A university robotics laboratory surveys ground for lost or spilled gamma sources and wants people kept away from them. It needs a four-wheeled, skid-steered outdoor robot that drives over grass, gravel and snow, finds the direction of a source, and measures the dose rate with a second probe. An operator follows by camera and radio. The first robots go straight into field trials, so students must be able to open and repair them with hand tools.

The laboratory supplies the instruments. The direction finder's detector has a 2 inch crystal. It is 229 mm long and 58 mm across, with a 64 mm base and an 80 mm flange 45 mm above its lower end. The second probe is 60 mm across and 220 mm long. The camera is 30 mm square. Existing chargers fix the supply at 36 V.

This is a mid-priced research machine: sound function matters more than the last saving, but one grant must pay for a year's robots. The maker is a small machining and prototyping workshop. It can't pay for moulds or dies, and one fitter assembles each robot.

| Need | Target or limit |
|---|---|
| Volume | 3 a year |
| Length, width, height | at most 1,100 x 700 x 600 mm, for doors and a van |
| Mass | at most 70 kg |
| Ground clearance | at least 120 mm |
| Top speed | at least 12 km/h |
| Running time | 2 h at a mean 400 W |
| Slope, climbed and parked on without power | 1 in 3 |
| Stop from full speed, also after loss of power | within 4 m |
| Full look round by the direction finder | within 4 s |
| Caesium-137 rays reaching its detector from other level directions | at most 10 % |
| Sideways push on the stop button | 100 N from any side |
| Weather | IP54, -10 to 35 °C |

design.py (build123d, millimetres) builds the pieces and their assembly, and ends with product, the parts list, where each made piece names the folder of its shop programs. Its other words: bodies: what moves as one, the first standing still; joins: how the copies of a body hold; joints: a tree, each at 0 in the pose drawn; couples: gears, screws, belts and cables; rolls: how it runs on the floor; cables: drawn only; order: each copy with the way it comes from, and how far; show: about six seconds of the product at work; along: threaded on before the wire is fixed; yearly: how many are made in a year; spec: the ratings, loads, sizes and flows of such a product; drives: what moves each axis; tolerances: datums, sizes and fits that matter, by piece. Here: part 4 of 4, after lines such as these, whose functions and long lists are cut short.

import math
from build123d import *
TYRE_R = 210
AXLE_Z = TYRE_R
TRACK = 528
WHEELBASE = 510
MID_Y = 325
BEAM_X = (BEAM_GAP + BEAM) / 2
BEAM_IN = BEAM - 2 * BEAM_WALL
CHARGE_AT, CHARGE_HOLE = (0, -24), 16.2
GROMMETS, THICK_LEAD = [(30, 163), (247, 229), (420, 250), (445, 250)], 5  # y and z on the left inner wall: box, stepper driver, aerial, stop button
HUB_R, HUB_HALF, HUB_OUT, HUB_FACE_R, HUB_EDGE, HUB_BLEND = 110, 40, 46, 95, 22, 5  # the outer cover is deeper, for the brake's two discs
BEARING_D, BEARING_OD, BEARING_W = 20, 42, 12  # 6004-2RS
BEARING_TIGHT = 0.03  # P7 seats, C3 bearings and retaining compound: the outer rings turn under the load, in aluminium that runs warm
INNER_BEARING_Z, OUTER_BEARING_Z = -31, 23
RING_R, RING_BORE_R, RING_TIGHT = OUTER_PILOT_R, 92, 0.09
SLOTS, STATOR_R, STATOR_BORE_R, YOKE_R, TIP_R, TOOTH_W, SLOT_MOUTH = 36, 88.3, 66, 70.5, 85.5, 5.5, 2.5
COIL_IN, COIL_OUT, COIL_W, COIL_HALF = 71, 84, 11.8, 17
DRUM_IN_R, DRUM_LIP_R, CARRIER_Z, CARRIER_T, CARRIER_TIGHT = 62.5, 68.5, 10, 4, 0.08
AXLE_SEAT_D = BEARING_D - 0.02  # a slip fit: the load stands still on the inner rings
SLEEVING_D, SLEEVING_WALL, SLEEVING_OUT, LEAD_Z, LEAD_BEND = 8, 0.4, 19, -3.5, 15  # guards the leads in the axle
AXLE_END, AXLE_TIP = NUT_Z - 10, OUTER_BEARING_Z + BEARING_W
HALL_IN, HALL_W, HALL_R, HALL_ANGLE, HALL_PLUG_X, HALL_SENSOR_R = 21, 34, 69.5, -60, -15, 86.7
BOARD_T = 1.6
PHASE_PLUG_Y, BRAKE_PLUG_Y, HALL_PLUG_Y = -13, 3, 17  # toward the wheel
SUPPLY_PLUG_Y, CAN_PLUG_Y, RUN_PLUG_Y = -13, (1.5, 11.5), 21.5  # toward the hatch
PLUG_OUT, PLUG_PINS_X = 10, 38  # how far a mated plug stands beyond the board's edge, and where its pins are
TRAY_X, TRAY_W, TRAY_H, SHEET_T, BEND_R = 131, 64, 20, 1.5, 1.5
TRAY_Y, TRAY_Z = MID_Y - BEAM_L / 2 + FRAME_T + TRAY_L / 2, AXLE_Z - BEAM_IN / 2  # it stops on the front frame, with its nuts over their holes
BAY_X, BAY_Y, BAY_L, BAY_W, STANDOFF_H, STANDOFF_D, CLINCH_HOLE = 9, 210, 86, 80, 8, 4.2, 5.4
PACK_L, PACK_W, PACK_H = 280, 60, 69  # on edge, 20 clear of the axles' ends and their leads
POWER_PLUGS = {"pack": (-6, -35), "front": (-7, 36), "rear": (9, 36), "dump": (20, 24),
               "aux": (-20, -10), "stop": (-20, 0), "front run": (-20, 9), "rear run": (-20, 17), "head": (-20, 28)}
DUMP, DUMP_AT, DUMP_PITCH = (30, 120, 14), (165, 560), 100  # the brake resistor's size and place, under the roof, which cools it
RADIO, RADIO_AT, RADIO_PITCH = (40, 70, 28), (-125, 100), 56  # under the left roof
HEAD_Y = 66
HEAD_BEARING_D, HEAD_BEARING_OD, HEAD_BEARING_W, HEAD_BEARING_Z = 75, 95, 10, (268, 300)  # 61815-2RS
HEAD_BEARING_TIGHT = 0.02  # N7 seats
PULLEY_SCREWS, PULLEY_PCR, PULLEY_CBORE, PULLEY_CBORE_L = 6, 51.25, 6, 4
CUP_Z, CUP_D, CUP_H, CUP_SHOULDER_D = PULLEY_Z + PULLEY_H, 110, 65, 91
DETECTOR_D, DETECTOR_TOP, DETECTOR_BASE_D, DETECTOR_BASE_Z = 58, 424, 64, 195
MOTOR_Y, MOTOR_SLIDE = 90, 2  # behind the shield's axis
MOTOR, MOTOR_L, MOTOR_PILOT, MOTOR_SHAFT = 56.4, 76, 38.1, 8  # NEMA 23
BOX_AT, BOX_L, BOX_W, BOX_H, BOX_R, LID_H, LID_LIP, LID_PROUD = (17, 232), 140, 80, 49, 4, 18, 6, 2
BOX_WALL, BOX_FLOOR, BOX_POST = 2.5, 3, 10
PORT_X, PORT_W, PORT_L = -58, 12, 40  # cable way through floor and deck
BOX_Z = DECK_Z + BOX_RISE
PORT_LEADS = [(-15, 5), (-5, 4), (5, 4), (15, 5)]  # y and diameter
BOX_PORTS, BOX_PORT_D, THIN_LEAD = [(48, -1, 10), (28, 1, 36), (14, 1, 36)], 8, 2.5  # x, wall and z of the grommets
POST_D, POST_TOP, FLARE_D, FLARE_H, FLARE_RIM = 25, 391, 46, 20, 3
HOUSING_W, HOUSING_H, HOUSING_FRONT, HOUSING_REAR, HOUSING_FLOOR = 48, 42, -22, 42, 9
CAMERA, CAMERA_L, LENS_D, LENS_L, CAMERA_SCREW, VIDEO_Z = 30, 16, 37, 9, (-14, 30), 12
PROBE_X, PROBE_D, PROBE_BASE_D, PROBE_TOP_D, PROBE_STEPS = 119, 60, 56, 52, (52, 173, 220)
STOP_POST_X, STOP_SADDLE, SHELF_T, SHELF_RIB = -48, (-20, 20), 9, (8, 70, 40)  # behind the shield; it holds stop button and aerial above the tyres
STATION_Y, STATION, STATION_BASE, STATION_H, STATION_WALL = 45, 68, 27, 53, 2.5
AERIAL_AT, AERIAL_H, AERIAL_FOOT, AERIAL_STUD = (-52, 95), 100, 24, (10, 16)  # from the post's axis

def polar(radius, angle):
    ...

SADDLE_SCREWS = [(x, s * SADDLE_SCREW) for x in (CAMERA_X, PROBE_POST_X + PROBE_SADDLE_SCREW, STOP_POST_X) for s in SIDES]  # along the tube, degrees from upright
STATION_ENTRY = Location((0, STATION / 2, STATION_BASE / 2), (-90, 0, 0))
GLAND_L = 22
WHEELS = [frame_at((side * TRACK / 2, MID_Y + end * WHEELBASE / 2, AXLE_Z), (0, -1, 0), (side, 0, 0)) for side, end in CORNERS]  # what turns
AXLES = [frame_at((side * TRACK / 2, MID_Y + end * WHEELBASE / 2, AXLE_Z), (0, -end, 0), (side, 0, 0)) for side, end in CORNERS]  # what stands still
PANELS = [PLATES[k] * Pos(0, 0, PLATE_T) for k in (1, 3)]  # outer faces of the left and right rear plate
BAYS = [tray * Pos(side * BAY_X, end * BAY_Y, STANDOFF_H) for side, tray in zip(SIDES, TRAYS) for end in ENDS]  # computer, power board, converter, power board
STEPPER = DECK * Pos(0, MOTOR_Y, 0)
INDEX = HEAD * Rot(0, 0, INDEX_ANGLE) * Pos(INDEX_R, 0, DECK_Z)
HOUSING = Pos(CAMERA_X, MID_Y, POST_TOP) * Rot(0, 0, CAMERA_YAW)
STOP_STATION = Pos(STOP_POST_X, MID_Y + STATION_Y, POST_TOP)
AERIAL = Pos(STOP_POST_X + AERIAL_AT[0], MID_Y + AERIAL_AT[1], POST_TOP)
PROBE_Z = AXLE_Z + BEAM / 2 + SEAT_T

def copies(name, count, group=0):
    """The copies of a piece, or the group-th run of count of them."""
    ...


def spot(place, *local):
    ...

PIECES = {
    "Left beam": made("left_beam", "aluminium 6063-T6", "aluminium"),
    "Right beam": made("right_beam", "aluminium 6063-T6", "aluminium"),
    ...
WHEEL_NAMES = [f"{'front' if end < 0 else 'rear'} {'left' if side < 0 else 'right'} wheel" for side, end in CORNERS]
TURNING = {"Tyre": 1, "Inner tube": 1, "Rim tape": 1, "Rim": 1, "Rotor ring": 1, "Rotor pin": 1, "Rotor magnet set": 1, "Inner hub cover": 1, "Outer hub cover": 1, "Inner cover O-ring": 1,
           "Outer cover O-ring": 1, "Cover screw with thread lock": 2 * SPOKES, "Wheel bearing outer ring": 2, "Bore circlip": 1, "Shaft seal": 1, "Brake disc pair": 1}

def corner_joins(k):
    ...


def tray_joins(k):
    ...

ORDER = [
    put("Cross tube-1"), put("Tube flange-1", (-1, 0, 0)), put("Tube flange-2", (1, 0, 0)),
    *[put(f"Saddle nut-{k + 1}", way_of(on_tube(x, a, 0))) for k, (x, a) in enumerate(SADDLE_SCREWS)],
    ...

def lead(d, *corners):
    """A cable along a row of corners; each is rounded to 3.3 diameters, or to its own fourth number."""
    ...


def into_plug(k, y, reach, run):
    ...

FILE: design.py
def into_can(k, port, run):
    return into_plug(k, CAN_PLUG_Y[port], 4, run)


def from_plug(side, name, z):
    """From the top of a power board's plug straight up to the height z."""
    top = spot(BAYS[2 + side], *POWER_PLUGS[name], BOARD_T + {"pack": 24, "front": 20, "rear": 20, "dump": 20}.get(name, 10))
    return top, (top.X, top.Y, z)


def motor_leads(k):
    """Phases, sensors and brake: through the axle's slot and bore, and round to the controller."""
    hub = lambda *points: [spot(AXLES[k], *point) for point in points]
    sensor, mouth = polar(HALL_R + HALL_PLUG_X, HALL_ANGLE), SLEEVING_OUT + 12
    bore = lambda x, y, out: [(*spot(AXLES[k], x, y, LEAD_Z - x), LEAD_BEND - x), *hub((x, y, AXLE_END - out))]
    return [lead(4.5, *hub((COIL_IN, 1.7, -14.5), (52, 1.7, -14.5), (38, 1.7, LEAD_Z)), *bore(0, 1.7, 14), *hub((28, 9, AXLE_END - 14)), *into_plug(k, PHASE_PLUG_Y, -PLUG_OUT, 14)),
            lead(2.8, *hub((*sensor, 8 - COIL_HALF), (*sensor, 2.5), (38, -14, LEAD_Z - 1.2), (mouth, -2, LEAD_Z - 1.2)), *bore(1.2, -2, 10), *hub((26, -11, AXLE_END - 10)),
                 *into_plug(k, HALL_PLUG_Y, -4, 16)),
            lead(2.2, *hub((48, -5, CARRIER_Z + CARRIER_T), (48, -5, 5), (mouth, -1.8, LEAD_Z + 1.6)), *bore(-1.6, -1.8, 15), *hub((30, -3, AXLE_END - 15)), *into_plug(k, BRAKE_PLUG_Y, -4, 16))]


CONTACT_Y, SOCKET_Y, RADIO_Y = spot(PANELS[0], 0, 0, -47).Y, spot(PANELS[0], 0, 0, -20).Y, RADIO_AT[1] + RADIO[1] / 2
PACK_TOP, COMPUTER_TOP, CONVERTER_TOP = TRAY_Z + SHEET_T + PACK_H, TRAY_Z + STANDOFF_H + 32, TRAY_Z + STANDOFF_H + 26
HUB_TOP, DRIVER_TOP, PORT = BOX_Z + BOX_FLOOR + 14, BOX_Z + BOX_FLOOR + 22, BOX_AT[0] + PORT_X
FRONT_PORT, VIDEO_PORT, SUPPLY_PORT = [(BOX_AT[0] + x, BOX_Z + z) for x, _, z in BOX_PORTS]
BOX_LEAD_Y, STEPPER_LEAD_Y, DETECTOR_LEAD_Y, DRIVE_LEAD_Y = [BOX_AT[1] + y for y, _ in PORT_LEADS]
BOX_WAY, DRIVE_WAY, AERIAL_WAY, STOP_WAY = GROMMETS

def beam_leads(side):
    """Pack, both controllers' supplies, and the charge socket, whose loop lets the rear plate come off."""
    front, rear, charge_z = 1 + side, 2 + side, AXLE_Z + CHARGE_AT[1]
    ahead, behind = ("front", "rear")[::-side]  # the plug nearer the outer wall feeds the rear wheel
    pack = from_plug(side, "pack", 245)
    return [lead(6, *pack, (pack[0].X, 430, 245), (pack[0].X, 430, PACK_TOP)),
            lead(5, *from_plug(side, behind, 256), (side * 140, 480, 256), (side * 140, 390, 256), (side * 178, 310, 252), *into_plug(front, SUPPLY_PLUG_Y, PLUG_OUT, 22)),
            lead(5, *from_plug(side, ahead, 246), (side * 176, 495, 246), (side * 190, 440, 258), (side * 193.9, 370, 258), *into_plug(rear, SUPPLY_PLUG_Y, PLUG_OUT, 20)),
            lead(4, (side * 107, 432, PACK_TOP), (side * 107, 432, 238), (side * 107, 594, 238), (side * 107, 594, 160), (side * 178, 594, 160), (side * 178, 594, charge_z + 1),
                 (side * BEAM_X, 594, charge_z), (side * BEAM_X, SOCKET_Y, charge_z))]


# Rails:   36 V 30 A from each pack to its power board (30 A fuse, DC relay with precharge); behind the relay, DRIVE feeds that beam's two motor controllers, 15 A each
#          at the peak, and from the left board, by a 2 A fuse, the stepper driver in the box.
#          RUN, 36 V 3 A, comes back from the stop loop: it holds the relay, feeds the brakes, and enables the controllers' gate drivers and the stepper driver.
#          36 V 3 A from both power boards, ahead of the relays, to the converter; 12 V 8 A from there to the computer, and from its outlets to radio and USB hub.
#          5 V from USB to detector, probe and camera; each controller makes its own 12 V and 3.3 V, and the stepper driver 5 V for the index sensor.
# Motors:  each hub motor on its controller's three-phase bridge by a 3 x 1.5 mm2 lead (19 A at 30 N m), whose currents three shunts read both ways; its Hall sensors and
#          its winding's thermistor by a six-core lead; its brake by a two-core lead, on a transistor that chops RUN to 24 V. All three pass through the axle.
#          A skid turn on firm ground takes 17 to 24 N m a wheel for a few seconds; the controller takes the current back from 110 C in the winding.
#          The motors brake into the packs; above 43.5 V, with a full or cold pack or an open relay, each power board switches 3.9 ohm across DRIVE, 485 W:
#          both motors' rated torque at full speed. The controllers brake no harder than DRIVE allows, and slow a long descent to the resistor's 150 W.
#          The shield's stepper and its index sensor on the stepper driver, which is set to 1.2 A: 4 N m at the shield, 67 N in the belt.
# Control: one CAN line from the computer through the four controllers; USB to hub, stepper driver, detector, probe and camera; Ethernet to the radio; coax to the aerial.
# Stop:    each board's loop runs through one radio-stop contact and, from the radio's terminals, one pole of the stop button. Open, it cuts all five drives and the springs
#          close the brakes: any two hold the robot on a 1 in 3 slope, and all four stop it from 15 km/h in 2.0 m on firm, level ground. Down a 1 in 3 slope 10 km/h is the limit. The main switch wakes both packs; off, the brakes park the robot.
#          After a stop the controllers start idle, and wait for a new command.
# Leads that pass a grommet or an axle get their plugs afterwards; the controllers' are plugged through the hatches and the beams' ends, the trays' once these are home.
# Each is drawn as one cord, whatever its cores, and without the ties that hold it
CABLES = [
    *[cable for k in range(4) for cable in motor_leads(k)], *beam_leads(-1), *beam_leads(1),
    # brake resistors
    lead(4, *from_plug(-1, "dump", 205), (-120, 590, 205), (-165, 590, 205), (-165, 590, AXLE_Z + BEAM_IN / 2 - DUMP[2])),
    lead(4, *from_plug(1, "dump", 200), (157, 590, 225), (165, 592, 238), (165, 592, AXLE_Z + BEAM_IN / 2 - DUMP[2])),
    # RUN to the controllers
    lead(3, *from_plug(-1, "front run", 240), (-166, 500, 240), (-166, 280, 240), *into_plug(0, RUN_PLUG_Y, 4, 10)),
    lead(3, *from_plug(-1, "rear run", 184), (-178, 535, 184), (-167, 480, 184), (-167, 380, 184), *into_plug(1, RUN_PLUG_Y, 4, 16)),
    lead(3, *from_plug(1, "front run", 244), (122, 400, 244), (167, 340, 244), (167, 290, 190), *into_plug(2, RUN_PLUG_Y, 4, 14)),
    lead(3, *from_plug(1, "rear run", 251), (126, 420, 251), (160, 384, 246), (176, 382, 238), *into_plug(3, RUN_PLUG_Y, 4, 12)),
    # CAN
    lead(3, (-166, 140, COMPUTER_TOP), (-166, 140, 256), (-186, 240, 256), (-186, 272, 250), *into_can(0, 1, 18)),
    lead(3, *into_can(0, 0, 16)[::-1], (-202, 300, 210), *into_can(1, 0, 40)),
    lead(3, *into_can(1, 1, 30)[::-1], (-176, 336, 198), (-176, 333, 230), (176, 333, 230), (180, 380, 226), *into_can(3, 1, 10)),
    lead(3, *into_can(3, 0, 8)[::-1], (202, 374, 212), *into_can(2, 0, 40)),
    # stop loops, aerial and main switch
    lead(5, spot(STOP_STATION * STATION_ENTRY, 0, 0, GLAND_L), (STOP_POST_X, STOP_WAY[0], POST_TOP + STATION_BASE / 2), (STOP_POST_X, *STOP_WAY), (-122, *STOP_WAY), (-122, RADIO_Y, STOP_WAY[1])),
    lead(5, spot(AERIAL, 0, 0, -AERIAL_STUD[1]), spot(AERIAL, 0, 0, -45), (-62, AERIAL_WAY[0], 300), (-62, *AERIAL_WAY), (-113, *AERIAL_WAY), (-113, RADIO_Y, AERIAL_WAY[1])),
    lead(3, *from_plug(-1, "stop", 237), (-154, 490, 237), (-154, 440, 247), (-131, 380, 247), (-131, RADIO_Y, 247)),
    lead(3, *from_plug(1, "stop", 238), (126, 470, 238), (126, 360, 238), (140, 340, 238), (140, 317, 230), (-138, 317, 230), (-138, 280, 242), (-138, RADIO_Y, 242)),
    lead(3, (-155, CONTACT_Y, 222), (-155, 594, 222), (-139, 580, 222), (-138, 497, 222), (-137, 476, 235), (-137, 370, 236), (-137, 370, PACK_TOP)),
    lead(3, (-145, CONTACT_Y, 236), (-145, 592, 236), (-118, 575, 236), (-116, 333, 238), (106, 333, 238), (106, 370, 238), (106, 370, PACK_TOP)),
    # 36 V to the converter, 12 V to the computer, computer to radio
    lead(3, *from_plug(1, "aux", 233), (115, 470, 233), (115, 400, 250), (132, 330, 250), (138, 130, 238), (138, 130, CONVERTER_TOP)),
    lead(3, *from_plug(-1, "aux", 233), (-160, 400, 233), (-160, 325, 238), (113, 325, 238), (126, 130, 238), (126, 130, CONVERTER_TOP)),
    lead(4, (114, 140, CONVERTER_TOP), (114, 140, 234), (108, 200, 238), (108, 317, 238), (-112, 317, 238), (-114, 170, 236), (-114, 140, 218), (-114, 140, COMPUTER_TOP)),
    lead(4, (-130, 100, COMPUTER_TOP), (-130, 100, AXLE_Z + BEAM_IN / 2 - RADIO[2])),
    # probe, and the two leads to the box
    lead(4, (PROBE_X, MID_Y, PROBE_Z - 9), (PROBE_X, MID_Y, 230), (-148, MID_Y, 230), (-148, 280, 238), (-150, 140, 236), (-150, 140, COMPUTER_TOP)),
    lead(5, (-130, 82, 180), (-130, *BOX_WAY), (-70.5, *BOX_WAY), (-66, 85, 200, 60), (-62, 125, 223, 60), (PORT, BOX_LEAD_Y, 215), (PORT, BOX_LEAD_Y, 290), (-14, 245, 290), (-14, 245, HUB_TOP)),
    lead(5, *from_plug(-1, "head", 231), (-130, 505, 231), (-128, 440, 240), (-156, 350, 246), (-157, 295, 246), (-157, *DRIVE_WAY), (PORT, *DRIVE_WAY), (PORT, DRIVE_LEAD_Y, 304), (50, 250, 304),
         (50, 250, DRIVER_TOP)),
    # detector head
    lead(4, (0, HEAD_Y, DETECTOR_BASE_Z - 27), (0, HEAD_Y, 138, 29), (-56, 105, 138, 36), (-56, 105, 232), (-56, 190, 232), (-52, 236, 218), (PORT, DETECTOR_LEAD_Y, 234), (PORT, DETECTOR_LEAD_Y, 280),
         (-24, 215, 280), (-24, 215, HUB_TOP)),
    lead(4, (0, HEAD_Y + MOTOR_Y + MOTOR / 2, 172), (0, 205, 172), (PORT, STEPPER_LEAD_Y, 195), (PORT, STEPPER_LEAD_Y, 302), (30, 232, 302), (30, 232, DRIVER_TOP)),
    lead(THIN_LEAD, spot(INDEX, 3, 0, 12), spot(INDEX, 20, 0, 12), (FRONT_PORT[0], 175, FRONT_PORT[1]), (FRONT_PORT[0], BOX_AT[1] - 27.5, FRONT_PORT[1])),
    lead(3, (-12, 215, HUB_TOP), (-12, 215, 285), (12, 212, 285), (12, 212, DRIVER_TOP)),
    # camera
    lead(THIN_LEAD, spot(HOUSING, -CAMERA / 2, CAMERA_SCREW[0], VIDEO_Z), spot(HOUSING, -34, CAMERA_SCREW[0], VIDEO_Z), spot(HOUSING, -30, -32, 3), (-8, 297, 389), (30, 303, 381), (46, 330, 368), (57, 342, 355), (57, 342, 305),
         (VIDEO_PORT[0], 328, VIDEO_PORT[1]), (VIDEO_PORT[0], 240, VIDEO_PORT[1]), (-12, 226, 277), (-12, 226, HUB_TOP)),
    lead(THIN_LEAD, spot(HOUSING, 0, HOUSING_FRONT + CAMERA_L, HOUSING_H / 2), spot(HOUSING, 0, HOUSING_REAR + 10, HOUSING_H / 2), (50, 362, 385), (62, 346, 355), (62, 346, 298),
         (SUPPLY_PORT[0], 346, SUPPLY_PORT[1]), (SUPPLY_PORT[0], 256, SUPPLY_PORT[1]), (-24, 251, 277), (-24, 251, HUB_TOP)),
]

SEATS = [  # piece, diameter, where along it, band
    ("Rim", 2 * RING_R, [0], "JS7"), ("Rotor ring", 2 * RING_R + RING_TIGHT, [0], "js6"), ("Stator carrier", 2 * STATOR_BORE_R + CARRIER_TIGHT, [0], "js6"),
    ("Inner hub cover", BEARING_OD - BEARING_TIGHT, [-INNER_BEARING_Z - BEARING_W / 2], "JS7"), ("Outer hub cover", BEARING_OD - BEARING_TIGHT, [OUTER_BEARING_Z + BEARING_W / 2], "JS7"),
    ("Axle", AXLE_SEAT_D, [INNER_BEARING_Z + BEARING_W / 2, OUTER_BEARING_Z + BEARING_W / 2], "js6"), ("Shield cup", HEAD_BEARING_OD - HEAD_BEARING_TIGHT, [CUP_H / 3], "JS7")]

product = {
    "name": "Four-wheeled skid-steer outdoor survey robot with gamma direction finder",
    "yearly": 3,
    "pieces": PIECES,
    "bodies": {
        "frame": [],  # the beams are joined rigidly
        **{name: [copy for piece, count in TURNING.items() for copy in copies(piece, count, k)] for k, name in enumerate(WHEEL_NAMES)},
        "shield": ["Shield-1", "Shield lead-1", "Slit liner-1", "Shield cup-1", "Toothed ring-1", "Outer spacer-1", "Index magnet-1", *copies("Shield bearing outer ring", 2),
                   *copies("Ring screw with thread lock", PULLEY_SCREWS), *copies("Shield screw with thread lock", 2)],
        "shield motor": ["Stepper shaft-1", "Pinion-1", "Pinion set screw with thread lock-1"],
    },
    "joins": [
        *[["Cross tube-1", flange, "weld"] for flange in copies("Tube flange", 2)],  # TIG fillet all round
        *[join for k in range(4) for join in corner_joins(k)], *tray_joins(0), *tray_joins(1),
        *[[bearing, "Shield cup-1", "press"] for bearing in copies("Shield bearing outer ring", 2)],
        ["Index magnet-1", "Shield cup-1", "glue"], ["Probe seat-1", "Right beam-1", "glue"], ["Probe clamp-1", "Probe-1", "clamp"],
        ["Shield lead-1", "Shield-1", "solder"], ["Slit liner-1", "Shield lead-1", "glue"],
        *[[f"Flange dowel-{n}", f"Tube flange-{n}", "press"] for n in (1, 2)],
        *[[rivet, "Cross tube-1", "crimp"] for rivet in copies("Saddle nut", len(SADDLE_SCREWS))],
        *[[rivet, name, "crimp"] for k, name in enumerate(("Left beam-1", "Right beam-1")) for rivet in copies("Angle nut", 2, k)],
        *[[insert, "Box-1", "press"] for insert in copies("Lid insert", 4)],  # these and the posts' inserts are melted in
        *[[insert, name, "press"] for k, name in enumerate(("Camera post-1", "Probe post-1")) for insert in copies("Post insert", 2, k)],
        *[[insert, "Stop post-1", "press"] for insert in copies("Shelf insert", 4)],
        ["Switch contact block-1", "Main switch-1", "snap"],
    ],
    "joints": [
        *[{"name": name, "type": "hinge", "on": "frame", "moves": name, "at": list(at.position), "axis": [1, 0, 0]} for name, at in zip(WHEEL_NAMES, WHEELS)],
        {"name": "shield", "type": "hinge", "on": "frame", "moves": "shield", "at": [0, HEAD_Y, HEAD_BEARING_Z[0]], "axis": [0, 0, 1]},
        {"name": "shield motor", "type": "hinge", "on": "frame", "moves": "shield motor", "at": list(STEPPER.position), "axis": [0, 0, 1]},
    ],
    "couples": [{"follows": "shield motor", "drive": "shield", "between": ["Pinion-1", "Toothed ring-1"], "belt": "Belt-1"}],
    "drives": [
        *[{"joint": name, "by": [f"Motor stator-{k + 1}", f"Rotor magnet set-{k + 1}"], "rated": 13, "peak": 30, "speed": 1140, "brake": True} for k, name in enumerate(WHEEL_NAMES)],
        {"joint": "shield", "by": ["Stepper motor-1", "Stepper shaft-1"], "rated": 2, "peak": 4, "speed": 120, "brake": False},
    ],
    "rolls": {"along": [0, -1, 0], "wheels": [[name, f"Tyre-{k + 1}"] for k, name in enumerate(WHEEL_NAMES)]},
    "tolerances": {name: {"features": [{"at": [0, d / 2, z], "size": size} for z in places]} for name, d, places, size in SEATS},
    "cables": CABLES,
    "order": ORDER,
    "show": [{"move": {"roll": 1320, "shield": 120}, "seconds": 2}, {"move": {"shield": 480}, "seconds": 3}, {"move": {"roll": 0, "shield": 720}, "seconds": 2}],
    "spec": {"grams": 58000, "size": [TRACK + 2 * HUB_OUT, WHEELBASE + 2 * TYRE_R, PROBE_Z + PROBE_STEPS[2]], "volts": 36, "watts": 400, "run_hours": 2, "use": "outdoor, vehicle"},
}
